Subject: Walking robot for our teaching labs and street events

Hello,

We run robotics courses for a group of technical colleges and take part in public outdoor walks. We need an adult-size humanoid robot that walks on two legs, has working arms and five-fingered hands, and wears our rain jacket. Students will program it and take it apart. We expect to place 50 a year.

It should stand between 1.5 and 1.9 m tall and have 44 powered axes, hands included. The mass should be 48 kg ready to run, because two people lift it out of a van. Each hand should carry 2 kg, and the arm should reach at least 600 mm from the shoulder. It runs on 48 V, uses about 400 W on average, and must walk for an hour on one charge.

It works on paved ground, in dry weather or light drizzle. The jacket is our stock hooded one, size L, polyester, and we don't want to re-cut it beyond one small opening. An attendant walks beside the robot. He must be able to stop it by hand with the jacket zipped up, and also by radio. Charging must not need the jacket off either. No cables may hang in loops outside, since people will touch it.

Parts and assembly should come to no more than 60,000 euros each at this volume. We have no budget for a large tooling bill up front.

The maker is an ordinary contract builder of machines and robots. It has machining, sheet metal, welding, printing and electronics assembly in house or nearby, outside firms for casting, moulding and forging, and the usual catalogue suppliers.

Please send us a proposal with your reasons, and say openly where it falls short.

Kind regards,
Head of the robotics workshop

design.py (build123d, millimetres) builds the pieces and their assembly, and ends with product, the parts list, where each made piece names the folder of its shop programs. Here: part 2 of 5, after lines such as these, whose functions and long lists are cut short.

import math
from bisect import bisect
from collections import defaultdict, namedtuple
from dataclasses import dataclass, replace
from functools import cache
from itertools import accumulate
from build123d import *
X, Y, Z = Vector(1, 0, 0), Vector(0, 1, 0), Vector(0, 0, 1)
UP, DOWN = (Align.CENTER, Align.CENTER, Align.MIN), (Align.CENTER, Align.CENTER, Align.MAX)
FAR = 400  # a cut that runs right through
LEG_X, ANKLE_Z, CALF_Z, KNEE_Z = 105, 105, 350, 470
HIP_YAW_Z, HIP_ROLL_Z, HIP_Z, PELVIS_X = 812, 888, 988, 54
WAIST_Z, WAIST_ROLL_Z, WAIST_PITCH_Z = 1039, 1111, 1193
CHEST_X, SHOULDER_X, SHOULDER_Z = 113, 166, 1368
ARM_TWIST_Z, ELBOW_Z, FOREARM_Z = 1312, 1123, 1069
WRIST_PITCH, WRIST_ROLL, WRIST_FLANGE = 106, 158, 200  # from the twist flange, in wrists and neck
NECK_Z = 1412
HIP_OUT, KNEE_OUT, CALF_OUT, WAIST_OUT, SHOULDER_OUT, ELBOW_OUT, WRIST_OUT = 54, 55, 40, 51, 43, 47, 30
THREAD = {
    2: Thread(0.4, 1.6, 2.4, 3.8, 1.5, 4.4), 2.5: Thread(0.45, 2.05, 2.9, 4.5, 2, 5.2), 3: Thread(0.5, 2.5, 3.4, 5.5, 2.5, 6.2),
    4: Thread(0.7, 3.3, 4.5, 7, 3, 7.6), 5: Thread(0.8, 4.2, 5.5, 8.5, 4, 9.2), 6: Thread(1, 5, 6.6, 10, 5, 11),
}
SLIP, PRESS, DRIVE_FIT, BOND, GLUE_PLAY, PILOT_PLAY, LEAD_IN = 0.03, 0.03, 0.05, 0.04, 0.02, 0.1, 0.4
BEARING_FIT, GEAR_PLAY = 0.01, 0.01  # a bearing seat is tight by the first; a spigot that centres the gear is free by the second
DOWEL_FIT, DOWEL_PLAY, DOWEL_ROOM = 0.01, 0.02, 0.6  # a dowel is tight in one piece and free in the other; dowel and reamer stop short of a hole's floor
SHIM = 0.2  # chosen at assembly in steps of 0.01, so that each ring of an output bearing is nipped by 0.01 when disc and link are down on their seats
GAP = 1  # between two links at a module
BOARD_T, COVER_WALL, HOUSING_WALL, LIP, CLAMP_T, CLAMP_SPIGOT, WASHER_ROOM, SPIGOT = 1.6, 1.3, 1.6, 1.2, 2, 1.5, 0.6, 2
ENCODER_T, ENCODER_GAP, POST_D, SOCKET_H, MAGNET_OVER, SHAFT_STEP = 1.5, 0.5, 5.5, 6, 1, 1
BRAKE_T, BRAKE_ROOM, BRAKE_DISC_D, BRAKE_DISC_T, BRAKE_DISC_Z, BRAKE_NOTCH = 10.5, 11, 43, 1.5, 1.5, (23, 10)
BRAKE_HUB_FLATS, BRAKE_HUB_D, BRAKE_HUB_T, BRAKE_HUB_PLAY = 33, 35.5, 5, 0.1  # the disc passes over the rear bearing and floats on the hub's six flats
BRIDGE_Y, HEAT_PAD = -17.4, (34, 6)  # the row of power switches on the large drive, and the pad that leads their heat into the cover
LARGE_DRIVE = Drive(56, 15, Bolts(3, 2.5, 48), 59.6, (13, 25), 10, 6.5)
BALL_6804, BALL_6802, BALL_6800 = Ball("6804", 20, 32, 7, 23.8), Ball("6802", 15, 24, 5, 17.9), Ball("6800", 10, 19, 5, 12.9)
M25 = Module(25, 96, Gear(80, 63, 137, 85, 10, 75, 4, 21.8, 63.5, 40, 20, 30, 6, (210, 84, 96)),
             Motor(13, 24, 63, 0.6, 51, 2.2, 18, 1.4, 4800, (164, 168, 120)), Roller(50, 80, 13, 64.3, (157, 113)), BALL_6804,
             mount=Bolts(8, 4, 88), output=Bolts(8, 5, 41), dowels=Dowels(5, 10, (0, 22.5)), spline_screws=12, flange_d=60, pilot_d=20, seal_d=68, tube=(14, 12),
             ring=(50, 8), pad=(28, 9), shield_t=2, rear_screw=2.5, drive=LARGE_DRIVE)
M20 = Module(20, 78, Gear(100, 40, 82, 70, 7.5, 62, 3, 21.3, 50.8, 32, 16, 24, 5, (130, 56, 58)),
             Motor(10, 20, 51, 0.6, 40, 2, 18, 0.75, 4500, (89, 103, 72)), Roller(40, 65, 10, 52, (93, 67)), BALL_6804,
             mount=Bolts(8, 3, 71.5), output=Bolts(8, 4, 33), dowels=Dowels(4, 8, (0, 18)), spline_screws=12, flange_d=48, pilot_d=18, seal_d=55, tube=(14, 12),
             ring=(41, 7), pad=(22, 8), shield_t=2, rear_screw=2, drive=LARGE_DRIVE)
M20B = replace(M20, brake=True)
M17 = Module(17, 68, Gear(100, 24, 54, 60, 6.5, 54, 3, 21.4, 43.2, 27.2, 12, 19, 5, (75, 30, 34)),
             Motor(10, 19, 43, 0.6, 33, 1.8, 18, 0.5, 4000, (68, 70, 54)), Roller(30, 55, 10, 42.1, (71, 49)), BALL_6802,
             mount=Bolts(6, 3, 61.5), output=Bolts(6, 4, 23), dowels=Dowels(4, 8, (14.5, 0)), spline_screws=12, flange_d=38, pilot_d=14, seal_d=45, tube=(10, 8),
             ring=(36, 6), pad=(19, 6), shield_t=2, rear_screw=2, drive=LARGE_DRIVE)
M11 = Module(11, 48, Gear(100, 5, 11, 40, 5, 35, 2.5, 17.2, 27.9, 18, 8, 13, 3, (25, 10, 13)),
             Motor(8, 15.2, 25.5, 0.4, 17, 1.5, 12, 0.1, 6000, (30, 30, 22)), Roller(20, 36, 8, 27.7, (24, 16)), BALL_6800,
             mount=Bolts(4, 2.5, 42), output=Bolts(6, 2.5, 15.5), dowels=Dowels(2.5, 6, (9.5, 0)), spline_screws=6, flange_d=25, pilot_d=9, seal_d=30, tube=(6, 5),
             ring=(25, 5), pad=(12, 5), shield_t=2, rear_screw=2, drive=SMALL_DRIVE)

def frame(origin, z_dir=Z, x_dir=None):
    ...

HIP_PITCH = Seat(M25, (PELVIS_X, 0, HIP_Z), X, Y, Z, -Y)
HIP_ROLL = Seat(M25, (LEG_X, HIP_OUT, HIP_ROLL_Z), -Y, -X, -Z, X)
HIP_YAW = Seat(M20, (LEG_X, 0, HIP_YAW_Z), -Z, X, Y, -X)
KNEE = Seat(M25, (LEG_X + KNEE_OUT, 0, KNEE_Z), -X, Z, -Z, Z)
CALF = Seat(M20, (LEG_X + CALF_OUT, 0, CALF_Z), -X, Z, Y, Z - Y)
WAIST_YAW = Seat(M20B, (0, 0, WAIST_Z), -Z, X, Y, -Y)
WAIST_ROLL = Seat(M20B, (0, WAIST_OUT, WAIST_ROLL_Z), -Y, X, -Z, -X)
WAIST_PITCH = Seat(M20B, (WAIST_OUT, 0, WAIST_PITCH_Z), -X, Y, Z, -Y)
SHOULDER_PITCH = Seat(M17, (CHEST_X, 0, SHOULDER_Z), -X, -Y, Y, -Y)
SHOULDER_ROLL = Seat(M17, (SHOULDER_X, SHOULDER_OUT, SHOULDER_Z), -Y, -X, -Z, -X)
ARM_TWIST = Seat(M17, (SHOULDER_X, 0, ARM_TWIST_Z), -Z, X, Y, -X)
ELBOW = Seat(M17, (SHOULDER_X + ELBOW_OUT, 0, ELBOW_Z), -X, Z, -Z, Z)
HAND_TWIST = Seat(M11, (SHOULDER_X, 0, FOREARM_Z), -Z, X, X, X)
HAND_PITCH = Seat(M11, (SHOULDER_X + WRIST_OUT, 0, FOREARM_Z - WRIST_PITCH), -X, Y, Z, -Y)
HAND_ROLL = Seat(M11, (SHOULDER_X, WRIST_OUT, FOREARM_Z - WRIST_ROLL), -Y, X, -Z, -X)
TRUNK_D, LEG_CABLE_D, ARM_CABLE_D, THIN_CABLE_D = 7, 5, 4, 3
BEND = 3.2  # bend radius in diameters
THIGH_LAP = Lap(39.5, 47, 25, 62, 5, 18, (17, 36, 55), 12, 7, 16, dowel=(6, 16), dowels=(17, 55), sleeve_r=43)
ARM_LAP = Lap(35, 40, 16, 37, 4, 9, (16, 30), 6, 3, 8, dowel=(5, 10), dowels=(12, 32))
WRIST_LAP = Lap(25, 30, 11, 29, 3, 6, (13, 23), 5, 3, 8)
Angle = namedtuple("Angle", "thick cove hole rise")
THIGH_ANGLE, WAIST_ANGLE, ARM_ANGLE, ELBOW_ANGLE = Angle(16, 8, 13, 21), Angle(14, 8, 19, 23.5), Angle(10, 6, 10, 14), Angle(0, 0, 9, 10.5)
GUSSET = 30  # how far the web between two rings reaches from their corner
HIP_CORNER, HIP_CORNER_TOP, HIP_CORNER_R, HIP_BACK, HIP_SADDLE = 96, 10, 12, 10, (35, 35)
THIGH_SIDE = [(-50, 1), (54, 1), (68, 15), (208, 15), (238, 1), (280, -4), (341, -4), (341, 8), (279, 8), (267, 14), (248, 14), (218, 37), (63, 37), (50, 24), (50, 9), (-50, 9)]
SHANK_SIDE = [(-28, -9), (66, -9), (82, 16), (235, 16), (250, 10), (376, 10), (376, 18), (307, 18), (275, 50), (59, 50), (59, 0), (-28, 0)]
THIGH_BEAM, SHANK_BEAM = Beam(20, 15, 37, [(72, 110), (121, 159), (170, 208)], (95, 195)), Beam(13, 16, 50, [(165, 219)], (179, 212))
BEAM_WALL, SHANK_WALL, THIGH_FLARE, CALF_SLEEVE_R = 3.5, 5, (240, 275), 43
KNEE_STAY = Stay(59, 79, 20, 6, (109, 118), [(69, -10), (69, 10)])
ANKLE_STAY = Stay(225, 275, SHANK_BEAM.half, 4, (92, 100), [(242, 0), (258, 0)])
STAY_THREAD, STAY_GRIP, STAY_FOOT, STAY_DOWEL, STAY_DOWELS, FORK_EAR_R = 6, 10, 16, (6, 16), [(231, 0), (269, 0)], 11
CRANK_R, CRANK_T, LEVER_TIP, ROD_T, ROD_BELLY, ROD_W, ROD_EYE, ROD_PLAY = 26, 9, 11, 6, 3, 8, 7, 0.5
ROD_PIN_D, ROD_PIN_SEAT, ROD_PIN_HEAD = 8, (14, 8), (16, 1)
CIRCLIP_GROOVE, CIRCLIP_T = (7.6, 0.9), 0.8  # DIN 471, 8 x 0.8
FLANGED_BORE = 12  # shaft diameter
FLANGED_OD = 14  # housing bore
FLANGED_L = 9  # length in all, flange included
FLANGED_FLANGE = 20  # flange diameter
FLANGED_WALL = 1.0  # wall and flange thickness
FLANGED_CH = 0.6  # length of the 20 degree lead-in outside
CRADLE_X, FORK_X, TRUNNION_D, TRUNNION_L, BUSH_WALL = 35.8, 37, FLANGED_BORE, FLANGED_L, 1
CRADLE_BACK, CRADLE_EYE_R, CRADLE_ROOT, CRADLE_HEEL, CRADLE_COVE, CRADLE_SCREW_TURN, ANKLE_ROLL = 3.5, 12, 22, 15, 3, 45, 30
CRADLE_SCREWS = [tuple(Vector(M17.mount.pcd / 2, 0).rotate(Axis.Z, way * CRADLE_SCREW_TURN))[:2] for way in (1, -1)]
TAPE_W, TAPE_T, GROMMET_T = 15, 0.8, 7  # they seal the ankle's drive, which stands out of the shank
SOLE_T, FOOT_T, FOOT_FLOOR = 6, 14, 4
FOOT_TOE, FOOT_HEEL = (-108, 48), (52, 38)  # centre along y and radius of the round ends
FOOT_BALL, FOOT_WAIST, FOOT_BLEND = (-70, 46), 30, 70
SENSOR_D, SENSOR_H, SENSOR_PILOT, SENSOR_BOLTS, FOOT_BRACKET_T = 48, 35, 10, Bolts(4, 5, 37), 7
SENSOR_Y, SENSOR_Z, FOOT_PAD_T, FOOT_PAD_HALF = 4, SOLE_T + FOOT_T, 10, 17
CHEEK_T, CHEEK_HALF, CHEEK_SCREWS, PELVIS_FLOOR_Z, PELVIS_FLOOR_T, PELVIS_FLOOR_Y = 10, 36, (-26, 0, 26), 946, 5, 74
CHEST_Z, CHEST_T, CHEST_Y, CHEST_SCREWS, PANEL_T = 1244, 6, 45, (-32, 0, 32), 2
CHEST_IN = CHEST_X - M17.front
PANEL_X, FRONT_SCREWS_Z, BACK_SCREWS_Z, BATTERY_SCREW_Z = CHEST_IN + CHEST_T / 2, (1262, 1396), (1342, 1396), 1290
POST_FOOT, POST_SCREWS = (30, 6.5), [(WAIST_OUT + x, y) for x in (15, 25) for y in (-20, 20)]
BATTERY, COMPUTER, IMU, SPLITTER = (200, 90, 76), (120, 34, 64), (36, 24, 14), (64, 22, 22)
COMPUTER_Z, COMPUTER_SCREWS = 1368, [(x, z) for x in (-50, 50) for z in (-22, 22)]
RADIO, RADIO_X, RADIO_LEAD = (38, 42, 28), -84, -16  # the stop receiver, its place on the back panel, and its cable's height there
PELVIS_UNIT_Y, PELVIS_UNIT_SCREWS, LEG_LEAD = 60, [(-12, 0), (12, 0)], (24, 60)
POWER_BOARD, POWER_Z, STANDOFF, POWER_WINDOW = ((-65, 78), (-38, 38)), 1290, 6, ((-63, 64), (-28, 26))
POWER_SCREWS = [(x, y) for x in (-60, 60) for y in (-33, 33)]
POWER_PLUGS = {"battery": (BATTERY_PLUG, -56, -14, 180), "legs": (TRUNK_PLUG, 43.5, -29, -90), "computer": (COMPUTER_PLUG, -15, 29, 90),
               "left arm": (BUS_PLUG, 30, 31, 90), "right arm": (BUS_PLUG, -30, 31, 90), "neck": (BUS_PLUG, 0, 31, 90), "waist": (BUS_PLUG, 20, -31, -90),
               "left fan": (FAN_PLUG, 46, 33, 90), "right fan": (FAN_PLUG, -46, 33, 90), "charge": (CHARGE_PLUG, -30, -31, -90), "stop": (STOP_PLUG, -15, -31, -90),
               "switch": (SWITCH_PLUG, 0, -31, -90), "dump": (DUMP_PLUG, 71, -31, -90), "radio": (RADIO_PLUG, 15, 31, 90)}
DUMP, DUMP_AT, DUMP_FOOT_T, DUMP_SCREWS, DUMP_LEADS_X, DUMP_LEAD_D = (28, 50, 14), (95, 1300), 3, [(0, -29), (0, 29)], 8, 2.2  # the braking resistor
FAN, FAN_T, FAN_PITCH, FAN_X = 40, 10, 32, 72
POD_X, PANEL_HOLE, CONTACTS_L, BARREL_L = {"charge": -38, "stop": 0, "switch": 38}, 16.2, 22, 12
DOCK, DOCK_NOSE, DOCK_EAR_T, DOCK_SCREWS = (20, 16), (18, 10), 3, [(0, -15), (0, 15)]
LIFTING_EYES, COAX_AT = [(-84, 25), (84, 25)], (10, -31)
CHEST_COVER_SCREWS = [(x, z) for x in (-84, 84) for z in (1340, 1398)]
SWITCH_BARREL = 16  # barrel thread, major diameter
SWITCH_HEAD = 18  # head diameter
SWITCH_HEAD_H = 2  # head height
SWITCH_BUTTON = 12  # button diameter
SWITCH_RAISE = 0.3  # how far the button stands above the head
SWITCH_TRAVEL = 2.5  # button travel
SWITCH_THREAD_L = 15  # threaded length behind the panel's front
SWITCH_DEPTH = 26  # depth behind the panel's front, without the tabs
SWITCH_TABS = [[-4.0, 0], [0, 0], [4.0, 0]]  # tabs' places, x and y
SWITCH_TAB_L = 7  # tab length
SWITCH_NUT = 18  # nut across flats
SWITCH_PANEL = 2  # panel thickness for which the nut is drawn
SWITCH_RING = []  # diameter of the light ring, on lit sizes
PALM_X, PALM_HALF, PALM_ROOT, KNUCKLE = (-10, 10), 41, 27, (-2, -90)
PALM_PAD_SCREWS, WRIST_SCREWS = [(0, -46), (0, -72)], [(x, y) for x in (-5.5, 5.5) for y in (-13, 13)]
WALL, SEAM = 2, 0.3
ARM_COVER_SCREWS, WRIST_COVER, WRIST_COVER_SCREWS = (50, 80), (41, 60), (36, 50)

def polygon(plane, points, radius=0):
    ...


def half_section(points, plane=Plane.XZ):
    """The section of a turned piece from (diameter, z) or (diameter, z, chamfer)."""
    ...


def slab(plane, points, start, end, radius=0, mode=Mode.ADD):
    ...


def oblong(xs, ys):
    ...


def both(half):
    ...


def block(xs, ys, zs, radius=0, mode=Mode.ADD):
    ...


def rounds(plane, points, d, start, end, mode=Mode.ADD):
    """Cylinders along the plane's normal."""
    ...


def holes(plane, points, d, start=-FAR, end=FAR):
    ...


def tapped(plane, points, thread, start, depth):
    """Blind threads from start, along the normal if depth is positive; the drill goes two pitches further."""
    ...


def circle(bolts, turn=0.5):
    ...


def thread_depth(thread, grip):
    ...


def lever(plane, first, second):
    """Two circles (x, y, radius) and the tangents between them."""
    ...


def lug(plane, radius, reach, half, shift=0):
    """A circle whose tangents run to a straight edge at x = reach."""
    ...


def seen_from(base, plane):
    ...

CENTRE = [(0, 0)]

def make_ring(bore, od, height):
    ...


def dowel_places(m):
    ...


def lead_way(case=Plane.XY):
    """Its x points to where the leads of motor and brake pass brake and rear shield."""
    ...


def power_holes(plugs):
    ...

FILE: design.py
def make_flexspline(m):
    gear, top = m.gear, m.gear.cup + m.gear.width - 0.5
    with BuildPart() as cup:
        revolve(half_section([(gear.bore, 0), (gear.boss, 0), (gear.boss, 0.5), (gear.pitch_d - 0.3, 0.5), (gear.pitch_d - 0.3, top), (gear.pitch_d - 1.7, top),
                              (gear.pitch_d - 1.7, 1.2), (gear.boss, 1.2), (gear.boss, m.boss_t), (gear.bore, m.boss_t)]), Axis.Z)
        holes(Plane.XY, circle(m.boss, 0), THREAD[m.boss.thread].clear)
    return cup.part


def make_wave_generator(m):
    od, top = m.gear.pitch_d - 2, m.gear.width - 0.5
    with BuildPart() as plug:
        revolve(half_section([(m.ball.bore - 1, 0), (od, 0), (od, top), (0.9 * od, top), (0.9 * od, top / 2), (0.78 * od, top / 2), (0.78 * od, top), (m.ball.bore - 1, top)]), Axis.Z)
    return plug.part


def make_motor_windings(m):
    motor = m.motor
    with BuildPart() as windings:
        rounds(Plane.XY, CENTRE, m.gear.od - 2 * motor.rim, -m.winding, 0)
        rounds(Plane.XY, CENTRE, m.gear.od - 2 * motor.rim, motor.stack, motor.stack + m.winding)
        holes(Plane.XY, CENTRE, motor.gap_d + 2.6)
        with Locations((0, 0, -m.winding), (0, 0, motor.stack + m.winding)), PolarLocations(m.gear.od / 2, motor.slots):
            Box(m.gear.od - motor.gap_d, 1, 1.5 * m.winding, mode=Mode.SUBTRACT)
    return windings.part


def make_motor_stator(m):
    return make_ring(m.motor.gap_d, m.gear.od - BOND, m.motor.stack)


def make_motor_rotor(m):
    return make_ring(m.motor.bore, m.motor.gap_d - 2 * m.motor.air, m.motor.stack + 2 * MAGNET_OVER)


def make_cable_tube(m):
    """Shields the cable from the rotor, and brings the output's angle to the encoder. One turned end is pressed into the flange, the other seats the ring."""
    (od, bore), foot, ring_z = m.tube, m.cup_z + SPIGOT + 0.5 - m.roller_z, m.encoder_z[1] - m.roller_z
    with BuildPart() as tube:
        revolve(half_section([(bore, 0), (m.tube_seat + 2 * BEARING_FIT, 0), (m.tube_seat + 2 * BEARING_FIT, foot), (od, foot), (od, ring_z), (m.tube_seat, ring_z),
                              (m.tube_seat, ring_z + ENCODER_T), (bore, ring_z + ENCODER_T)]), Axis.Z)
    return tube.part


def make_ball_ring(ball, outer):
    return make_ring(ball.land + 0.1, ball.od, ball.width) if outer else make_ring(ball.bore, ball.land, ball.width)


def make_wave_washer(ball):
    return make_ring(ball.od - 4, ball.od - 0.4, WASHER_ROOM)


def shim_size(m, outer):
    return (m.seal_d + 2, m.roller.od) if outer else (m.roller.bore, m.flange_d - 2)


def make_shim(m, outer):
    return make_ring(*shim_size(m, outer), SHIM)


def seal_width(m):
    return m.ring[1] - SPIGOT - 0.5


def make_output_seal(m):
    width, back = seal_width(m), (m.flange_d + m.seal_d) / 2
    with BuildPart() as seal:
        revolve(half_section([(m.flange_d + 1, 0), (m.seal_d, 0), (m.seal_d, width), (back + 1, width), (back, 1), (m.flange_d + 1, width), (m.flange_d - 0.2, width - 0.6)]), Axis.Z)
    return seal.part


def make_output_encoder_ring(m):
    return make_ring(m.tube_seat + GLUE_PLAY, m.ball.bore + 5, ENCODER_T)


def make_encoder_reader(m):
    return make_ring(m.drive.hole, m.ball.bore + 12, ENCODER_T)


def make_motor_encoder_ring(m):
    """Its magnetised rim rises round the output's ring, so that one reader sees both."""
    ball = m.ball
    bore, inside, od, top = ball.bore - SHAFT_STEP + GLUE_PLAY, ball.bore + 7, ball.bore + 12, 2 * ENCODER_T + ENCODER_GAP
    with BuildPart() as ring:
        revolve(half_section([(bore, 0), (od, 0), (od, top), (inside, top), (inside, ENCODER_T), (bore, ENCODER_T)]), Axis.Z)
    return ring.part


def make_brake_magnet():
    """The motor's leads lie in the notch of its rim, outside the disc; its own leave from there too."""
    od, bore, pocket, (floor, width) = M20.gear.od - BOND, BRAKE_HUB_D + 1.5, BRAKE_DISC_D + 1, BRAKE_NOTCH
    low, high = BRAKE_DISC_Z - 0.1, BRAKE_DISC_Z + BRAKE_DISC_T + 0.1
    with BuildPart() as magnet:
        revolve(half_section([(bore, 0), (od, 0), (od, BRAKE_T), (bore, BRAKE_T), (bore, high), (pocket, high), (pocket, low), (bore, low)]), Axis.Z)
        slab(lead_way(), oblong((floor, od), both(width / 2)), 0, BRAKE_T, 2, Mode.SUBTRACT)
    return magnet.part


def brake_flats(play=0):
    with BuildSketch() as flats:
        RegularPolygon((BRAKE_HUB_FLATS + play) / 2, 6, major_radius=False)
        Circle((BRAKE_HUB_D + play) / 2, mode=Mode.INTERSECT)
    return flats.sketch


def make_brake_hub():
    """Pressed onto the rotor shaft, up to its shoulder."""
    bore = M20.ball.bore + 2.5 - DRIVE_FIT
    with BuildPart() as hub:
        revolve(half_section([(bore, 0, LEAD_IN), (BRAKE_HUB_D, 0), (BRAKE_HUB_D, BRAKE_HUB_T, 1.5), (bore, BRAKE_HUB_T)]), Axis.Z)
        extrude(brake_flats(), BRAKE_HUB_T, mode=Mode.INTERSECT)
    return hub.part


def make_brake_disc():
    with BuildPart() as disc:
        Cylinder(BRAKE_DISC_D / 2, BRAKE_DISC_T, align=UP)
        extrude(brake_flats(BRAKE_HUB_PLAY), BRAKE_DISC_T, mode=Mode.SUBTRACT)
    return disc.part


def make_brake_spacer():
    """Stands on the stator's rim, round the windings, and sets the brake's height."""
    return make_ring(M20.gear.od - 2 * M20.motor.rim + 0.4, M20.gear.od - PILOT_PLAY, M20B.brake_z - M20B.stack_z - M20B.motor.stack)


def make_heat_pad():
    """Drawn as it lies squeezed between board and cover."""
    with BuildPart() as pad:
        with Locations((0, BRIDGE_Y)):
            Box(*HEAT_PAD, LARGE_DRIVE.room, align=UP)
    return pad.part


def make_drive_tape():
    """Three strips across the cover close keyhole and window, a fourth its foot."""
    d, top = LARGE_DRIVE.cover_d, M17.length - M17.back
    with BuildPart() as tape:
        with PolarLocations(0, 3, angular_range=180):
            Box(FAR, TAPE_W, top + TAPE_T, align=UP)
        Box(FAR, FAR, 3, align=UP)
        Cylinder(d / 2 + TAPE_T, FAR, mode=Mode.INTERSECT)
        holes(Plane.XY, CENTRE, d, 0, top)
        holes(Plane.XY, circle(M17.rear_bolts), THREAD[M17.rear_screw].head, 0, M17.rear_screw)
        holes(Plane.YZ, [(0, M17.socket_z - M17.back)], THIN_CABLE_D, 0, FAR)
    return tape.part


# ================================================================ Links
def ring_grip(m):
    return m.ring[1] - m.mount.thread


def ring_face(plane, m, back=0, grip=None, more=()):
    """The seal's bore, the recess that centres and clamps the output bearing, and sunk screws into the housing; back is what stands behind the ring."""
    size, screws = THREAD[m.mount.thread], [*circle(m.mount), *more]
    holes(plane, CENTRE, m.seal_d, GAP - back, m.front)
    holes(plane, CENTRE, m.roller.od + PILOT_PLAY, m.front - SPIGOT, m.front)
    holes(plane, screws, size.clear, GAP - back, m.front)
    holes(plane, screws, size.sink, GAP - back, m.front - (grip or ring_grip(m)))


def sunk_grip(m):
    """What is left of a pad under sunk heads: the next shorter screw reaches as deep."""
    return m.pad[1] - 4


def pad_face(plane, m, thickness=None, grip=None):
    """The pilot bore, which the cable passes, the two dowels, and the screws into the output flange; with a grip, their heads are sunk to it."""
    size, thickness = THREAD[m.output.thread], thickness or m.pad[1]
    holes(plane, CENTRE, m.pilot_d, -thickness, 0)
    holes(plane, dowel_places(m), m.dowels.d + DOWEL_PLAY, -thickness, 0)
    holes(plane, circle(m.output), size.clear, -thickness, 0)
    if grip:
        holes(plane, circle(m.output), size.sink, -thickness, -grip)


def cable_rise(d):
    """How far in front of an output face a cable has turned through a right angle."""
    return BEND * d + 1


Plate = namedtuple("Plate", "m side plane start end radius near far shift")


def angle_plates(first, first_side, second, second_side, thick):
    """The two plates of an angle link, each with the distances from its axis to the faces of the other."""
    base = getattr(first, first_side)
    legs = [(seat.m, side, seen_from(base, getattr(seat, side)), (GAP, seat.m.front) if side == "ring" else (-max(thick, seat.m.pad[1]), 0))
            for seat, side in ((first, first_side), (second, second_side))]
    for (m, side, plane, own), (_, _, other, faces) in zip(legs, legs[::-1]):
        near, far = sorted(plane.to_local_coords(other.from_local_coords((0, 0, z))).X for z in faces)
        yield Plate(m, side, plane, *own, getattr(m, side)[0], near, far, plane.to_local_coords(other.origin).Y / 2)


def angle_plate(plate, half, reach, start, end):
    """The round end, and its tangents to the straight part along the corner."""
    plane, radius, shift = plate.plane, plate.radius, plate.shift
    if math.hypot(reach, half - abs(shift)) > radius:
        extrude(lug(plane.offset(start), radius, reach, half, shift), end - start, dir=plane.z_dir)
    else:
        rounds(plane, CENTRE, 2 * radius, start, end)
        corner = Vector(reach, shift + math.copysign(half, shift))
        touch = corner.normalized().rotate(Axis.Z, math.copysign(math.degrees(math.acos(radius / corner.length)), shift)) * radius
        slab(plane, [(0, 0), (reach, 0), corner, touch], start, end)
    slab(plane, oblong((reach, plate.far), (shift - half, shift + half)), start, end)


def gusset_room(plate, half):
    """What stands on a ring's plate beside its module; it runs out on the other plate with a radius."""
    with BuildPart() as room:
        angle_plate(plate, half, plate.near, plate.end, plate.end + GUSSET)
        with BuildSketch(plate.plane) as module:
            Circle(plate.radius)
            if plate.near < plate.radius:
                split(bisect_by=Plane.YZ.offset(plate.near), keep=Keep.BOTTOM)
                fillet(module.vertices(), 10.5)
        extrude(amount=FAR, mode=Mode.SUBTRACT)
    return room.part


def make_angle_link(first, first_side, second, second_side, half, angle=Angle(0, 0, 0, 0), gusset=False):
    """Two plates at a right angle, each the "ring" or the "pad" of a module; it is built about the first one."""
    plates, cove = list(angle_plates(first, first_side, second, second_side, angle.thick)), angle.cove
    near = plates[0].near
    with BuildPart() as link:
        if gusset:
            add(gusset_room(plates[0], half))
            add(gusset_room(plates[1], half), mode=Mode.INTERSECT)
        if cove:
            block((near - cove, near), both(half), (0, cove))
            holes(Plane.XZ, [(near - cove, cove)], 2 * cove)
        for plate in plates:
            angle_plate(plate, half, plate.near - cove, plate.start, plate.end)
        for m, side, plane, start, *_ in plates:
            ring_face(plane, m) if side == "ring" else pad_face(plane, m, -start, angle.thick and m.pad[1])
        if angle.hole:
            holes(Plane.XY, [(near - 0.5 - angle.hole / 2, 0)], angle.hole, plates[0].start, cove)
    return link.part


def make_hip_link():
    """Two rings on a wide corner that runs out with a radius at both ends. A saddle fills the room between the modules; the roll ring's upper half has a thick back."""
    m, roll, drop, half = M25, seen_from(HIP_PITCH.ring, HIP_ROLL.ring), HIP_Z - HIP_ROLL_Z, HIP_CORNER / 2
    radius, inner, near, back = m.ring[0], LEG_X - PELVIS_X - GAP, HIP_OUT - m.front, HIP_OUT - GAP + HIP_BACK
    with BuildPart() as link:
        with BuildSketch() as side_view:
            add(lug(Plane.XY, radius, back, half, HIP_CORNER_TOP - half))
            add(polygon(Plane.XY, oblong((near, back), (-drop - radius - 1, 0))))
            fillet([v for v in side_view.vertices() if math.isclose(v.X, near) and v.Y > -drop], HIP_CORNER_R)
        extrude(amount=FAR)
        with BuildSketch(roll) as rear_view:
            add(lug(Plane.XY, radius, inner, half, half - drop - HIP_CORNER_TOP))
            add(polygon(Plane.XY, oblong((inner - m.ring[1], inner), (-drop - radius - 1, 0))))
            fillet([v for v in rear_view.vertices() if math.isclose(v.X, inner - m.ring[1]) and v.Y > -drop - radius], HIP_CORNER_R)
        extrude(amount=FAR, both=True, mode=Mode.INTERSECT)
        slab(Plane.XZ, [(-FAR, m.front), (near - HIP_SADDLE[0], m.front), (near - HIP_SADDLE[0], m.front + HIP_SADDLE[1]), (near, m.front + HIP_SADDLE[1]), (near, FAR), (-FAR, FAR)],
             -FAR, FAR, mode=Mode.SUBTRACT)
        block((back - HIP_BACK, back), (-FAR, -drop), both(FAR), mode=Mode.SUBTRACT)
        for plane in (Plane.XY, roll):
            holes(plane, CENTRE, m.od + 2 * GAP, m.front, FAR)
        ring_face(Plane.XY, m)
        ring_face(roll, m, HIP_BACK)
    return link.part


def make_thigh_link():
    return make_angle_link(HIP_ROLL, "pad", HIP_YAW, "pad", 28, THIGH_ANGLE)


def make_waist_link():
    return make_angle_link(WAIST_ROLL, "pad", WAIST_YAW, "pad", 30, WAIST_ANGLE)


def make_waist_cross():
    return make_angle_link(WAIST_ROLL, "ring", WAIST_PITCH, "ring", 32, gusset=True)


def make_shoulder_link():
    return make_angle_link(SHOULDER_PITCH, "pad", SHOULDER_ROLL, "ring", 20)


def make_arm_link():
    return make_angle_link(SHOULDER_ROLL, "pad", ARM_TWIST, "pad", 20, ARM_ANGLE)


def make_elbow_link():
    return make_angle_link(ELBOW, "pad", HAND_TWIST, "pad", 15, ELBOW_ANGLE)


def make_wrist_cross():
    return make_angle_link(HAND_PITCH, "ring", HAND_ROLL, "ring", 16)


def make_hand_link():
    """From the last small module to the flange of a hand or the head."""
    reach, t = WRIST_FLANGE - WRIST_ROLL, M11.pad[1]
    with BuildPart() as link:
        extrude(lug(Plane.XY, M11.pad[0], reach, M11.pad[0]), t, dir=-Z)
        flange = frame((reach, 0, WRIST_OUT), X, Y)
        slab(flange, oblong(both(M11.pad[0]), (-WRIST_OUT, 19)), -t, 0)
        pad_face(Plane.XY, M11)
        holes(flange, WRIST_SCREWS, THREAD[3].clear, -t, 0)
        holes(flange, CENTRE, M11.pilot_d, -t, 0)
        holes(Plane.XY, [(reach - cable_rise(THIN_CABLE_D), 0)], THIN_CABLE_D + 3.5, -t, 0)
    return link.part


def lap_screws(lap):
    return [(y, z) for y in both(lap.across) for z in lap.along]


def make_twist_ring(m, lap):
    """Holds a module that lies along its limb; the limb's long link is screwed to the tab."""
    with BuildPart() as ring:
        extrude(lug(Plane.XY.offset(GAP), lap.sleeve_r or m.ring[0], lap.outer, lap.half), lap.length - GAP, dir=Z)
        if lap.sleeve_r:
            holes(Plane.XY, CENTRE, 2 * lap.inner, m.front, FAR)
        else:
            block((-FAR, lap.inner), both(FAR), (m.front, FAR), mode=Mode.SUBTRACT)
        ring_face(Plane.XY, m)
        holes(Plane.YZ, lap_screws(lap), lap.thread, 0, lap.outer)
        if lap.dowel:
            holes(Plane.YZ, [(0, z) for z in lap.dowels], lap.dowel[0], 0, lap.outer)
    return ring.part


def lap_face(lap, end, face):
    """Sunk screws and dowels in a long link whose twist flange lies at x = end."""
    points = [(end - z, y) for y, z in lap_screws(lap)]
    holes(Plane.XY, points, THREAD[lap.thread].clear)
    holes(Plane.XY, points, THREAD[lap.thread].sink, face - lap.plate_t, face - lap.grip)
    if lap.dowel:
        holes(Plane.XY, [(end - z, 0) for z in lap.dowels], lap.dowel[0] + DOWEL_PLAY)


def inside_corners(sketch, places):
    return [v for v in sketch.vertices() if any(lo < v.X < hi for lo, hi in places) and abs(v.Y) > 1]


def make_thigh_frame():
    """A channel from the knee's ring that runs out in a thick, wide blade on the sleeve of the hip yaw module."""
    length = HIP_YAW_Z - KNEE_Z
    edge = [(0, THIGH_BEAM.half), (THIGH_FLARE[0], THIGH_BEAM.half), (THIGH_FLARE[1], THIGH_LAP.half), (length, THIGH_LAP.half)]
    with BuildPart() as thigh:
        with BuildSketch() as plan:
            Circle(M25.ring[0])
            Polygon(*[(x, -y) for x, y in edge], *edge[::-1], align=None)
            fillet(inside_corners(plan, [(10, 60)]), 10.5)
        extrude(amount=THIGH_BEAM.inner, both=True)
        slab(Plane.XZ, THIGH_SIDE, -FAR, FAR, mode=Mode.INTERSECT)
        ring_face(Plane.XY, M25)
        for pocket in THIGH_BEAM.pockets:
            block(pocket, both(THIGH_BEAM.half - BEAM_WALL), (THIGH_BEAM.outer + BEAM_WALL, THIGH_BEAM.inner), 6.5, Mode.SUBTRACT)
        holes(Plane.XY, [(x, 0) for x in THIGH_BEAM.screws], THREAD[3].clear)
        lap_face(THIGH_LAP, length, KNEE_OUT - THIGH_LAP.outer)
    return thigh.part


def bush_seat(way):
    """The bore in one side of the ankle's fork, relieved for the bend under the bush's flange."""
    ankle, face = [(KNEE_Z - ANKLE_Z, 0)], KNEE_OUT + way * FORK_X
    holes(Plane.XY, ankle, FLANGED_OD)
    holes(Plane.XY, ankle, FLANGED_OD + 2 * FLANGED_WALL, face, face + way * FLANGED_CH)


def make_shank_frame():
    """The outer side of both forks. Between them it is a deep beam, which passes round the calf module as a sleeve on the module's ring."""
    calf, ankle, beam, (start, end) = KNEE_Z - CALF_Z, KNEE_Z - ANKLE_Z, SHANK_BEAM, SHANK_BEAM.pockets[0]
    taper = lug(frame((calf, 0, 0)), CALF_SLEEVE_R, ANKLE_STAY.start - calf, beam.half)
    with BuildPart() as shank:
        with BuildSketch(Plane.XY.offset(-M25.pad[1])) as plan:
            Circle(M25.pad[0])
            Rectangle(KNEE_STAY.start, 2 * KNEE_STAY.half, align=(Align.MIN, Align.CENTER))
            add(lug(frame((calf, 0, 0), Z, -X), CALF_SLEEVE_R, calf - KNEE_STAY.start, KNEE_STAY.half))
            add(taper)
            add(polygon(Plane.XY, oblong((ANKLE_STAY.start, ANKLE_STAY.end), both(beam.half))))
            add(lug(frame((ankle, 0, 0), Z, -X), FORK_EAR_R, ankle - ANKLE_STAY.end, beam.half))
            fillet(inside_corners(plan, [(10, KNEE_STAY.start + 1), (end, ANKLE_STAY.start + 1)]), 30)
        extrude(amount=M25.pad[1] + beam.inner)
        slab(Plane.XZ, SHANK_SIDE, -FAR, FAR, mode=Mode.INTERSECT)
        with BuildSketch(Plane.XY.offset(beam.outer + BEAM_WALL)) as pocket:
            add(taper)
            offset(amount=-SHANK_WALL)
            add(polygon(Plane.XY, oblong((start, end), both(FAR))), mode=Mode.INTERSECT)
            fillet(pocket.vertices(), 6.5)
        extrude(amount=FAR, mode=Mode.SUBTRACT)
        module = seen_from(KNEE.pad, CALF.ring)
        holes(module, CENTRE, 2 * (CALF_SLEEVE_R - BEAM_WALL), M20.front, FAR)
        ring_face(module, M20)
        pad_face(Plane.XY, M25, grip=sunk_grip(M25))
        bush_seat(-1)
        holes(Plane.XY, [(x, 0) for x in beam.screws], THREAD[3].clear)
        holes(Plane.XY, KNEE_STAY.screws + ANKLE_STAY.screws, THREAD[STAY_THREAD].clear)
        holes(Plane.XY, KNEE_STAY.screws + ANKLE_STAY.screws, THREAD[STAY_THREAD].sink, -FAR, beam.inner - STAY_GRIP)
        holes(Plane.XY, STAY_DOWELS, STAY_DOWEL[0] + DOWEL_PLAY)
    return shank.part


def stay_bar(stay):
    seat = SHANK_BEAM.inner
    block((stay.start, stay.end), both(stay.half), (seat, stay.plate[1]))
    tapped(Plane.XY, stay.screws, STAY_THREAD, seat, thread_depth(STAY_THREAD, STAY_GRIP))
    slab(Plane.YZ, oblong(both(stay.half - stay.wall), (seat + STAY_FOOT, stay.plate[0] - 2)), stay.start, stay.end, 6.5, Mode.SUBTRACT)


def make_knee_stay():
    stay, ball = KNEE_STAY, BALL_6804
    with BuildPart() as fork:
        extrude(lug(Plane.XY.offset(stay.plate[0]), ball.od / 2 + 4, stay.start, stay.half), stay.plate[1] - stay.plate[0], dir=Z)
        stay_bar(stay)
        holes(Plane.XY, CENTRE, ball.od - 2 * BEARING_FIT, stay.plate[0], stay.plate[0] + ball.width)
        holes(Plane.XY, CENTRE, ball.od - 4)
    return fork.part


def make_ankle_stay():
    """A long box on the shank's beam; two dowels take the twist of fore and aft forces on its bush."""
    stay, ankle = ANKLE_STAY, KNEE_Z - ANKLE_Z
    with BuildPart() as fork:
        extrude(lug(frame((ankle, 0, stay.plate[0]), Z, -X), FORK_EAR_R, ankle - stay.end, stay.half), stay.plate[1] - stay.plate[0], dir=Z)
        stay_bar(stay)
        holes(Plane.XY.offset(SHANK_BEAM.inner), STAY_DOWELS, STAY_DOWEL[0] - DOWEL_FIT, 0, STAY_DOWEL[1] / 2 + DOWEL_ROOM)
        bush_seat(1)
    return fork.part


def make_ankle_crank():
    with BuildPart() as crank:
        extrude(lever(Plane.XY, (0, 0, M20.pad[0]), (CRANK_R, 0, LEVER_TIP)), CRANK_T, dir=-Z)
        pad_face(Plane.XY, M20, CRANK_T, sunk_grip(M20))
        holes(Plane.XY, [(CRANK_R, 0)], ROD_PIN_SEAT[0])
        holes(Plane.XY, [(CRANK_R, 0)], ROD_PIN_HEAD[0] + 0.5, -ROD_PIN_HEAD[1], 0)
    return crank.part


def rod_faces():
    """The ankle rod's inner face, with the belly, and its outer face, each as corners from the lower eye to the upper."""
    length, step, flat = CALF_Z - ANKLE_Z, CALF_OUT + CRANK_T - CRADLE_X, 2 * ROD_EYE
    slope = step / (length - 4 * flat)
    belly = [(flat + ROD_BELLY / slope, 0), (length - 5 * flat, step - 2 * flat * slope - ROD_BELLY)]
    back = [(-flat, 0), (flat, 0), (length - 3 * flat, step), (length + flat, step)]
    return [back[0], *belly, *back[2:]], [(x, z + ROD_T) for x, z in back]


def make_ankle_rod():
    """With crank, shank and cradle it forms a parallelogram. Its lower eye lies further in than its upper one; its belly keeps it from buckling."""
    length, (inner, outer) = CALF_Z - ANKLE_Z, rod_faces()
    with BuildPart() as rod:
        with BuildSketch() as plan:
            Rectangle(length, ROD_W, align=(Align.MIN, Align.CENTER))
            with Locations((0, 0), (length, 0)):
                Circle(ROD_EYE)
            fillet(inside_corners(plan, [(1, length - 1)]), 8.5)
        extrude(amount=outer[-1][1])
        slab(Plane.XZ, inner + outer[::-1], -FAR, FAR, mode=Mode.INTERSECT)
        holes(Plane.XY, [(0, 0), (length, 0)], ROD_PIN_D + 2 * BUSH_WALL)
    return rod.part


def make_rod_pin():
    """Its thick seat is pressed into the lever from behind, up to the head; the rod runs on the journal, from z = 0 to the circlip."""
    (seat, depth), (head, head_t), (groove, width) = ROD_PIN_SEAT, ROD_PIN_HEAD, CIRCLIP_GROOVE
    journal, clip = ROD_PIN_D - SLIP, ROD_T + 2 * ROD_PLAY
    with BuildPart() as pin:
        revolve(half_section([
            (0, 0.1 - depth - head_t), (head, 0.1 - depth - head_t, 0.2), (head, -depth), (seat + PRESS, -depth), (seat + PRESS, 0, LEAD_IN), (journal + 0.8, 0), (journal, 0.4),
            (journal, clip), (groove, clip), (groove, clip + width), (journal, clip + width), (journal, clip + width + 1.2, 0.3), (0, clip + width + 1.2)]), Axis.Z)
    return pin.part


def make_ankle_cradle():
    """The roll module's ring, with a trunnion on each side and the lever for the rod. The lever's root is cut back where the foot bracket swings."""
    inner, back, eye, radius = CRADLE_X - ROD_PIN_SEAT[1], GAP - CRADLE_BACK, -GAP - CRANK_R, CRADLE_X - SEAM
    swing = [Vector(inner, way * (LEVER_TIP - 0.5)) + Vector(0, way * reach).rotate(Axis.Z, -way * ANKLE_ROLL) for way, reach in ((-1, CRADLE_ROOT), (-1, 0), (1, 0), (1, CRADLE_ROOT))]
    with BuildPart() as cradle:
        extrude(lug(frame((inner, 0, eye), X, Z), CRADLE_EYE_R, back - eye - 3, CRADLE_ROOT), ROD_PIN_SEAT[1], dir=X)
        block((inner, CRADLE_X), both(CRADLE_ROOT), (back - 3, back))
        slab(Plane.XY, swing, -FAR, FAR, mode=Mode.INTERSECT)
        with BuildSketch(Plane.YZ.offset(-inner)) as thrust_face:
            with Locations((0, -GAP)):
                Circle(FLANGED_FLANGE / 2)
            add(polygon(Plane.XY, oblong(both(FAR), (back, FAR))), mode=Mode.SUBTRACT)
            add(polygon(Plane.XY, oblong(both(CRADLE_HEEL), (back, GAP))))
            fillet([v for v in thrust_face.vertices() if 1 < abs(v.X) < CRADLE_HEEL - 1], CRADLE_COVE)
        extrude(amount=-ROD_PIN_SEAT[1])
        for side, half in ((1, CRADLE_ROOT), (-1, CRADLE_HEEL)):
            extrude(lug(frame((0, 0, back), Z, X * side), radius, CRADLE_X, half), M17.front - back, dir=Z)
            rounds(Plane.YZ, [(0, -GAP)], TRUNNION_D - SLIP, side * CRADLE_X, side * (CRADLE_X + TRUNNION_L))
        holes(Plane.YZ, [(0, eye)], ROD_PIN_SEAT[0])
        ring_face(Plane.XY, M17, CRADLE_BACK, ring_grip(M17) + CRADLE_BACK, CRADLE_SCREWS)
    return cradle.part


def make_foot_bracket():
    """Its boss reaches the output flange through the back of the cradle's ring."""
    drop = ANKLE_Z - SENSOR_Z - SENSOR_H
    base, root = frame((drop, 0, -GAP), X, Y), drop - FOOT_BRACKET_T
    with BuildPart() as bracket:
        with BuildSketch(Plane.XY.offset(-CRADLE_BACK)) as plan:
            Circle(M17.pad[0])
            Rectangle(drop, 2 * FOOT_PAD_HALF, align=(Align.MIN, Align.CENTER))
            add(polygon(Plane.XY, oblong((root, drop), both(SENSOR_D / 2))))
            fillet(inside_corners(plan, [(1, root - 1)]), 10.5)
            fillet([v for v in plan.vertices() if math.isclose(v.X, root) and abs(v.Y) < M17.pad[0]], 6.5)
            Rectangle(FAR, 2 * M17.pad[0], mode=Mode.INTERSECT)
        extrude(amount=-FOOT_PAD_T)
        rounds(Plane.XY, CENTRE, 2 * M17.pad[0], -CRADLE_BACK, 0)
        rounds(base, [(0, -SENSOR_Y)], SENSOR_D, -FOOT_BRACKET_T, 0)
        holes(base, [(0, -SENSOR_Y)], SENSOR_PILOT, -SPIGOT - 0.5, 0)
        pad_face(Plane.XY, M17, CRADLE_BACK + FOOT_PAD_T)
        holes(base, [(x, y - SENSOR_Y) for x, y in circle(SENSOR_BOLTS)], THREAD[SENSOR_BOLTS.thread].clear, -FOOT_BRACKET_T, 0)
    return bracket.part


def make_force_sensor():
    with BuildPart() as sensor:
        revolve(half_section([(0, 0), (SENSOR_D, 0), (SENSOR_D, 24), (SENSOR_D - 2, 24), (SENSOR_D - 2, 25), (SENSOR_D, 25), (SENSOR_D, SENSOR_H), (0, SENSOR_H)]), Axis.Z)
        rounds(Plane.XY, CENTRE, SENSOR_PILOT - PILOT_PLAY, -SPIGOT, SENSOR_H + SPIGOT)
        holes(Plane.XY, circle(SENSOR_BOLTS), SENSOR_BOLTS.thread, 0, 11)
        holes(Plane.XY, circle(SENSOR_BOLTS), SENSOR_BOLTS.thread, SENSOR_H - 11, SENSOR_H)
    return sensor.part


def footprint(inset=0):
    """A long forefoot and a round heel, with a waist between them."""
    toe, ball, heel = ((0, y, radius - inset) for y, radius in (FOOT_TOE, FOOT_BALL, FOOT_HEEL))
    with BuildSketch() as sole:
        add(lever(Plane.XY, toe, ball))
        with Locations(heel[:2]):
            Circle(heel[2])
            Rectangle(2 * (FOOT_WAIST - inset), heel[1] - ball[1], align=(Align.CENTER, Align.MAX))
        fillet([v for v in sole.vertices() if math.isclose(abs(v.X), FOOT_WAIST - inset)], FOOT_BLEND + inset)
    return sole.sketch

def make_foot_plate():
    screws = [(x, y + SENSOR_Y) for x, y in circle(SENSOR_BOLTS)]
    with BuildPart() as foot:
        extrude(footprint(), FOOT_T, dir=Z)
        with BuildSketch() as pockets:
            add(footprint(5))
            Rectangle(6, FAR, mode=Mode.SUBTRACT)
            with Locations((0, SENSOR_Y)):
                Rectangle(FAR, SENSOR_D, mode=Mode.SUBTRACT)
            with Locations((0, -85)):
                Rectangle(FAR, 5, mode=Mode.SUBTRACT)
            offset(amount=-5.5)
            offset(amount=5.5)
        extrude(amount=FOOT_T - FOOT_FLOOR + 1.5, dir=Z, mode=Mode.SUBTRACT)
        holes(Plane.XY, screws, THREAD[SENSOR_BOLTS.thread].clear)
        holes(Plane.XY, screws, THREAD[SENSOR_BOLTS.thread].sink, 0, FOOT_T - FOOT_BRACKET_T)
        holes(Plane.XY, [(0, SENSOR_Y)], SENSOR_PILOT)
    return foot.part


def make_sole():
    with BuildPart() as sole:
        extrude(footprint(-1), SOLE_T, dir=Z)
    return sole.part


def make_upper_arm_plate():
    length = ARM_TWIST_Z - ELBOW_Z
    with BuildPart() as plate:
        with BuildSketch(Plane.XY.offset(GAP)) as plan:
            Circle(M17.ring[0])
            Rectangle(length - GAP, 2 * ARM_LAP.half, align=(Align.MIN, Align.CENTER))
            fillet(inside_corners(plan, [(10, 60)]), 30)
        extrude(amount=ARM_LAP.plate_t)
        ring_face(Plane.XY, M17)
        lap_face(ARM_LAP, length, ELBOW_OUT - ARM_LAP.outer)
        holes(Plane.XY, [(length - z, 0) for z in ARM_COVER_SCREWS], 3)
    return plate.part


def make_forearm_plate():
    with BuildPart() as plate:
        extrude(lug(Plane.XY, M11.pad[0], WRIST_PITCH - GAP, M11.pad[0]), WRIST_LAP.plate_t, dir=-Z)
        pad_face(Plane.XY, M11)
        lap_face(WRIST_LAP, WRIST_PITCH, WRIST_OUT - WRIST_LAP.outer)
        holes(Plane.XY, [(WRIST_PITCH - z, 0) for z in WRIST_COVER_SCREWS], 3)
        holes(Plane.XY, [(WRIST_PITCH - M11.socket_z, 0)], THIN_CABLE_D + 3.5)
    return plate.part


# ---------------------------------------------------------------- Pelvis and chest
PELVIS_SCREWS = [(x, y) for x in both(PELVIS_X - CHEEK_T / 2) for y in CHEEK_SCREWS]
PELVIS_COVER_SCREWS = [(x, y) for x in both(38) for y in both(52)]


def make_pelvis_top():
    with BuildPart() as top:
        block(both(PELVIS_X), both(58), (GAP, M20.front), 10)
        ring_face(Plane.XY, M20)
        holes(Plane.XY, PELVIS_SCREWS, THREAD[4].clear)
        holes(Plane.XY, PELVIS_SCREWS, THREAD[4].sink, GAP, GAP + 4)
    return top.part


def make_pelvis_cheek():
    top, bottom = WAIST_Z - M20.front - HIP_Z, PELVIS_FLOOR_Z + PELVIS_FLOOR_T - HIP_Z
    edge = [(y, -CHEEK_T / 2) for y in CHEEK_SCREWS]
    with BuildPart() as cheek:
        block((bottom, top), both(CHEEK_HALF), (-CHEEK_T, 0))
        pad_face(Plane.XY, M25, CHEEK_T, sunk_grip(M25))
        tapped(Plane.YZ, edge, 4, top, -8.5)
        tapped(Plane.YZ, edge, 4, bottom, 8.5)
    return cheek.part


def make_pelvis_floor():
    with BuildPart() as floor:
        block(both(PELVIS_X), both(PELVIS_FLOOR_Y), (0, PELVIS_FLOOR_T), 8)
        holes(Plane.XY, CENTRE, M20.od + 2)
        holes(Plane.XY, PELVIS_SCREWS, THREAD[4].clear)
        holes(Plane.XY, [(x, y) for x, _ in PELVIS_UNIT_SCREWS for y in both(PELVIS_UNIT_Y)], THREAD[3].clear)
        holes(Plane.XY, PELVIS_COVER_SCREWS, THREAD[3].clear)
        holes(Plane.XY, PELVIS_COVER_SCREWS, THREAD[3].sink, 0, 2)
        holes(Plane.XY, [(x, LEG_LEAD[1]) for x in both(LEG_LEAD[0])], 12.5)
    return floor.part


def make_chest_post():
    rise, (foot, t) = CHEST_Z - WAIST_PITCH_Z, POST_FOOT
    with BuildPart() as post:
        extrude(lug(Plane.XY, M20.pad[0], rise - t, 28), M20.pad[1], dir=-Z)
        block((rise - t, rise), both(28), (-foot, 0))
        pad_face(Plane.XY, M20)
        holes(Plane.YZ, [(y, WAIST_OUT - x) for x, y in POST_SCREWS], THREAD[4].clear, rise - t, rise)
    return post.part


def chest_deck():
    block(both(CHEST_IN), both(CHEST_Y), (-CHEST_T, 0))
    for side in (-1, 1):
        tapped(Plane.YZ, [(y, -CHEST_T / 2) for y in CHEST_SCREWS], 3, side * CHEST_IN, -side * 7)


def make_chest_floor():
    with BuildPart() as floor:
        chest_deck()
        holes(Plane.XY, POST_SCREWS, 4)
        for xs in ((-90, -30), (-20, 40)):
            block(xs, both(27), (-CHEST_T, 0), 10.5, Mode.SUBTRACT)
    return floor.part


def make_chest_top():
    with BuildPart() as top:
        chest_deck()
        pad_face(Plane.XY, M11, CHEST_T)
        for xs in ((-68, -24), (24, 68)):
            block(xs, both(33), (-CHEST_T, 0), 10.5, Mode.SUBTRACT)
        holes(Plane.XY, LIFTING_EYES, 6)
        holes(Plane.XY, [COAX_AT], 8.5)
    return top.part


SIDE_SCREWS = [(y, z - CHEST_T / 2) for y in CHEST_SCREWS for z in (CHEST_Z + CHEST_T, NECK_Z)]


def make_chest_side():
    """Built about the shoulder module: x forward, y up."""
    middle = GAP + CHEST_T / 2
    with BuildPart() as side:
        block(both(CHEST_Y), (CHEST_Z - SHOULDER_Z - 2, NECK_Z - SHOULDER_Z + 2), (GAP, M17.front))
        block(both(30), (CHEST_Z + 18 - SHOULDER_Z, -44), (GAP, M17.front), 10.5, Mode.SUBTRACT)
        ring_face(Plane.XY, M17)
        screws = [(y, z - SHOULDER_Z) for y, z in SIDE_SCREWS]
        holes(Plane.XY, screws, THREAD[3].clear)
        holes(Plane.XY, screws, THREAD[3].sink, GAP, GAP + 3)
        tapped(Plane.YZ, [(z - SHOULDER_Z, middle) for z in FRONT_SCREWS_Z], 3, CHEST_Y, -7)
        tapped(Plane.YZ, [(z - SHOULDER_Z, middle) for z in (*BACK_SCREWS_Z, BATTERY_SCREW_Z)], 3, -CHEST_Y, 7)
    return side.part


FAN_SCREWS = [(-FAN_PITCH / 2, -FAN_PITCH / 2), (FAN_PITCH / 2, FAN_PITCH / 2)]
NECK_CABLE_Z, DOCK_AT = NECK_Z - 24, (-90, POWER_Z + POWER_PLUGS["battery"][2])


def make_front_panel():
    """Carries power board, braking resistor, fans and the battery's dock; it is open behind the board's long pins. Its y is the height above the chest's floor."""
    low = frame((0, -CHEST_Z, 0))
    with BuildPart() as panel:
        block(both(CHEST_X - 0.5), (8, NECK_Z - CHEST_Z - 6), (0, PANEL_T), 4)
        holes(low, [(x, z) for x in both(PANEL_X) for z in FRONT_SCREWS_Z], THREAD[3].clear)
        holes(low, [(x, POWER_Z + y) for x, y in POWER_SCREWS] + CHEST_COVER_SCREWS + [(x + u, SHOULDER_Z + v) for x in both(FAN_X) for u, v in FAN_SCREWS], 3)
        holes(low, [(x, SHOULDER_Z) for x in both(FAN_X)], FAN - 4)
        holes(low, [DOCK_AT], DOCK_NOSE[0] + 1)
        holes(low, [(u + x, v + y) for (u, v), screws in ((DOCK_AT, DOCK_SCREWS), (DUMP_AT, DUMP_SCREWS)) for x, y in screws], 3)
        slab(low, oblong(both(42), (SHOULDER_Z - 26, NECK_CABLE_Z + 8)), 0, PANEL_T, 6, Mode.SUBTRACT)
        slab(low, oblong(POWER_WINDOW[0], [POWER_Z + y for y in POWER_WINDOW[1]]), 0, PANEL_T, 6, Mode.SUBTRACT)
    return panel.part


def make_back_panel():
    low = frame((0, -COMPUTER_Z, 0))
    with BuildPart() as panel:
        block(both(CHEST_X - 0.5), both(37), (0, PANEL_T), 4)
        holes(low, [(x, z) for x in both(PANEL_X) for z in BACK_SCREWS_Z], THREAD[3].clear)
        holes(low, CHEST_COVER_SCREWS, 3)
        holes(Plane.XY, COMPUTER_SCREWS, THREAD[3].clear)
        holes(Plane.XY, [(RADIO_X + x, y) for x, y in PELVIS_UNIT_SCREWS], THREAD[3].clear)
        holes(Plane.XY, [(RADIO_X, RADIO_LEAD)], THIN_CABLE_D + 3.5)
        block(both(40), both(24), (0, PANEL_T), 6, Mode.SUBTRACT)
    return panel.part


def make_power_board():
    with BuildPart() as board:
        block(*POWER_BOARD, (0, BOARD_T))
        holes(Plane.XY, POWER_SCREWS, 3.2)
        power_holes(POWER_PLUGS.values())
    return board.part


def make_braking_resistor():
    """Its foot leads the heat into the front panel; both leads leave its lower end."""
    width, length, height = DUMP
    with BuildPart() as resistor:
        block(both(width / 2), both(length / 2), (0, height))
        block(both(width / 2), both(DUMP_SCREWS[1][1] + 4), (0, DUMP_FOOT_T), 2)
        holes(Plane.XY, DUMP_SCREWS, THREAD[3].clear)
    return resistor.part


def make_battery():
    """Its runners slide between the chest's sides, so that its socket finds the dock."""
    width, depth, height = BATTERY
    floor = CHEST_Z + CHEST_T
    ear = BATTERY_SCREW_Z - floor
    with BuildPart() as pack:
        slab(Plane.XZ, oblong(both(width / 2), (0, height)), -depth / 2 - PANEL_T, depth / 2 - 1, 6)
        block(both(CHEST_IN - 0.5), both(depth / 2 - 3), (0, 8), 5)
        block(both(CHEST_X), (depth / 2, depth / 2 + PANEL_T), (ear - 10, ear + 10))
        block(both(40), (depth / 2, depth / 2 + 12), (ear - 4, ear + 4))
        holes(Plane.XZ, [(x, ear) for x in both(PANEL_X)], THREAD[3].clear)
        holes(Plane.XZ, [(DOCK_AT[0], DOCK_AT[1] - floor)], DOCK_NOSE[0] + PILOT_PLAY, CHEST_Y + PANEL_T - DOCK_NOSE[1], FAR)
    return pack.part


def make_battery_dock():
    """Its nose passes the front panel, whose face is z = 0."""
    (size, height), (nose, length) = DOCK, DOCK_NOSE
    with BuildPart() as dock:
        revolve(half_section([(0, 0), (nose, 0), (nose, -length, 1.5), (0, -length)]), Axis.Z)
        block(both(size / 2), both(size / 2), (0, height), 2)
        block(both(size / 2), both(DOCK_SCREWS[1][1] + 4), (0, DOCK_EAR_T), 2)
        holes(Plane.XY, DOCK_SCREWS, THREAD[3].clear)
    return dock.part


def make_computer():
    width, depth, height = COMPUTER
    with BuildPart() as computer:
        block(both(width / 2), both(height / 2), (0, depth), 4)
        with Locations((0, 0, depth)), GridLocations(8, 1, 13, 1):
            Box(4, height, 16, mode=Mode.SUBTRACT)
        holes(Plane.XY, COMPUTER_SCREWS, 3, 0, 8)
    return computer.part


def make_pelvis_unit(size):
    with BuildPart() as unit:
        block(both(size[0] / 2), both(size[1] / 2), (0, size[2]), 3)
        holes(Plane.XY, PELVIS_UNIT_SCREWS, 3, 0, 7)
    return unit.part


def make_fan():
    with BuildPart() as fan:
        block(both(FAN / 2), both(FAN / 2), (0, FAN_T), 3)
        holes(Plane.XY, CENTRE, FAN - 2)
        rounds(Plane.XY, CENTRE, FAN / 2, 0, FAN_T - 1)
        block(both(FAN / 2), both(1), (0, 1.5))
        with Locations((0, 0, FAN_T / 2 + 0.5)), PolarLocations(FAN / 3, 7):
            Box(9, 8, 0.8, rotation=(35, 0, 0))
        with GridLocations(FAN_PITCH, FAN_PITCH, 2, 2):
            Hole(THREAD[3].clear / 2)
    return fan.part


def make_panel_head(front):
    """A button or socket whose threaded barrel passes a 16 mm panel hole at z = 0."""
    with BuildPart() as head:
        revolve(half_section([*front, (19, 0), (16, 0), (16, -BARREL_L), (0, -BARREL_L)]), Axis.Z)
    return head.part


def make_stop_head():
    return make_panel_head([(0, 20), (30, 20, 4), (30, 11), (19, 9)])


def make_switch_body():
    with BuildPart() as body:
        with Locations((0, 0, SWITCH_HEAD_H / 2)):
            Cylinder(SWITCH_HEAD / 2, SWITCH_HEAD_H)
        chamfer(body.edges().sort_by(Axis.Z)[-1], 0.8)
        with Locations((0, 0, -SWITCH_THREAD_L / 2)):
            Cylinder(SWITCH_BARREL / 2, SWITCH_THREAD_L)
        with Locations((0, 0, -SWITCH_DEPTH / 2)):
            Cylinder(SWITCH_BARREL / 2 - 1, SWITCH_DEPTH)  # plastic switch block
        with Locations(*[(x, y, -SWITCH_DEPTH - SWITCH_TAB_L / 2) for x, y in SWITCH_TABS]):
            Box(0.5, 2.2 if SWITCH_BARREL < 14 else 2.8, SWITCH_TAB_L)
        with Locations(*[Location((x, y, -SWITCH_DEPTH - SWITCH_TAB_L + 2), (0, 90, 0)) for x, y in SWITCH_TABS]):
            Cylinder(0.6, 1, mode=Mode.SUBTRACT)
        for ring in SWITCH_RING:  # light ring round the button
            with Locations((0, 0, SWITCH_HEAD_H)):
                Cylinder(ring / 2, 0.5, mode=Mode.SUBTRACT)
        with Locations((0, 0, SWITCH_HEAD_H - 2.6 - SWITCH_TRAVEL)):
            Cylinder(SWITCH_BUTTON / 2 + 0.1, 9, align=(Align.CENTER, Align.CENTER, Align.MIN), mode=Mode.SUBTRACT)
    return body.part


def make_switch_button():
    with BuildPart() as button:
        with Locations((0, 0, SWITCH_HEAD_H - 2.5)):
            Cylinder(SWITCH_BUTTON / 2, 2.5 + SWITCH_RAISE, align=(Align.CENTER, Align.CENTER, Align.MIN))
        fillet(button.edges().sort_by(Axis.Z)[-1], 0.25)
    return button.part


def make_switch_nut():
    with BuildPart() as nut:
        with BuildSketch(Plane.XY.offset(-SWITCH_PANEL)):
            RegularPolygon(SWITCH_NUT / 2, 6, major_radius=False)
            Circle(SWITCH_BARREL / 2 + 0.04, mode=Mode.SUBTRACT)
        extrude(amount=-3)
    return nut.part


def make_charge_socket():
    return make_panel_head([(0, 1), (13, 1), (13, 9), (16, 9), (16, 2.5), (19, 2.5)])


def make_panel_nut():
    with BuildPart() as nut:
        with BuildSketch():
            RegularPolygon(9.5, 6, major_radius=False)
            Circle(8, mode=Mode.SUBTRACT)
        extrude(amount=-3)
    return nut.part


def make_contact_block():
    with BuildPart() as contacts:
        Cylinder(10.5, CONTACTS_L, align=DOWN)
        holes(Plane.XY, CENTRE, 16, -BARREL_L, 0)
    return contacts.part


def make_flanged_bush():
    lead = FLANGED_CH * math.tan(math.radians(20))
    with BuildPart() as bush:
        with Locations((0, 0, FLANGED_WALL - FLANGED_L)):
            Cylinder(FLANGED_OD / 2, FLANGED_L, align=(Align.CENTER, Align.CENTER, Align.MIN))
        chamfer(bush.edges().filter_by(GeomType.CIRCLE).sort_by(Axis.Z)[0], FLANGED_CH, lead, reference=bush.faces().filter_by(GeomType.CYLINDER)[0])
        Cylinder(FLANGED_FLANGE / 2, FLANGED_WALL, align=(Align.CENTER, Align.CENTER, Align.MIN))
        Cylinder(FLANGED_BORE / 2, 3 * FLANGED_L, mode=Mode.SUBTRACT)
        fillet(bush.edges().filter_by(GeomType.CIRCLE).group_by(Axis.Z)[-1].sort_by(SortBy.RADIUS)[0], 0.9 * FLANGED_WALL)  # the bend
        with Locations((0, -FLANGED_FLANGE / 2, 0)):
            Box(0.1 + 0.008 * FLANGED_OD, FLANGED_FLANGE, 3 * FLANGED_L, mode=Mode.SUBTRACT)  # the joint
    return bush.part


# ================================================================ Hand
PALM_END = KNUCKLE[1] - 4


def palm_outline():
    side = [(PALM_ROOT, 0), (PALM_HALF, -30), (PALM_HALF, PALM_END)]
    return side + [(-y, z) for y, z in side[::-1]]
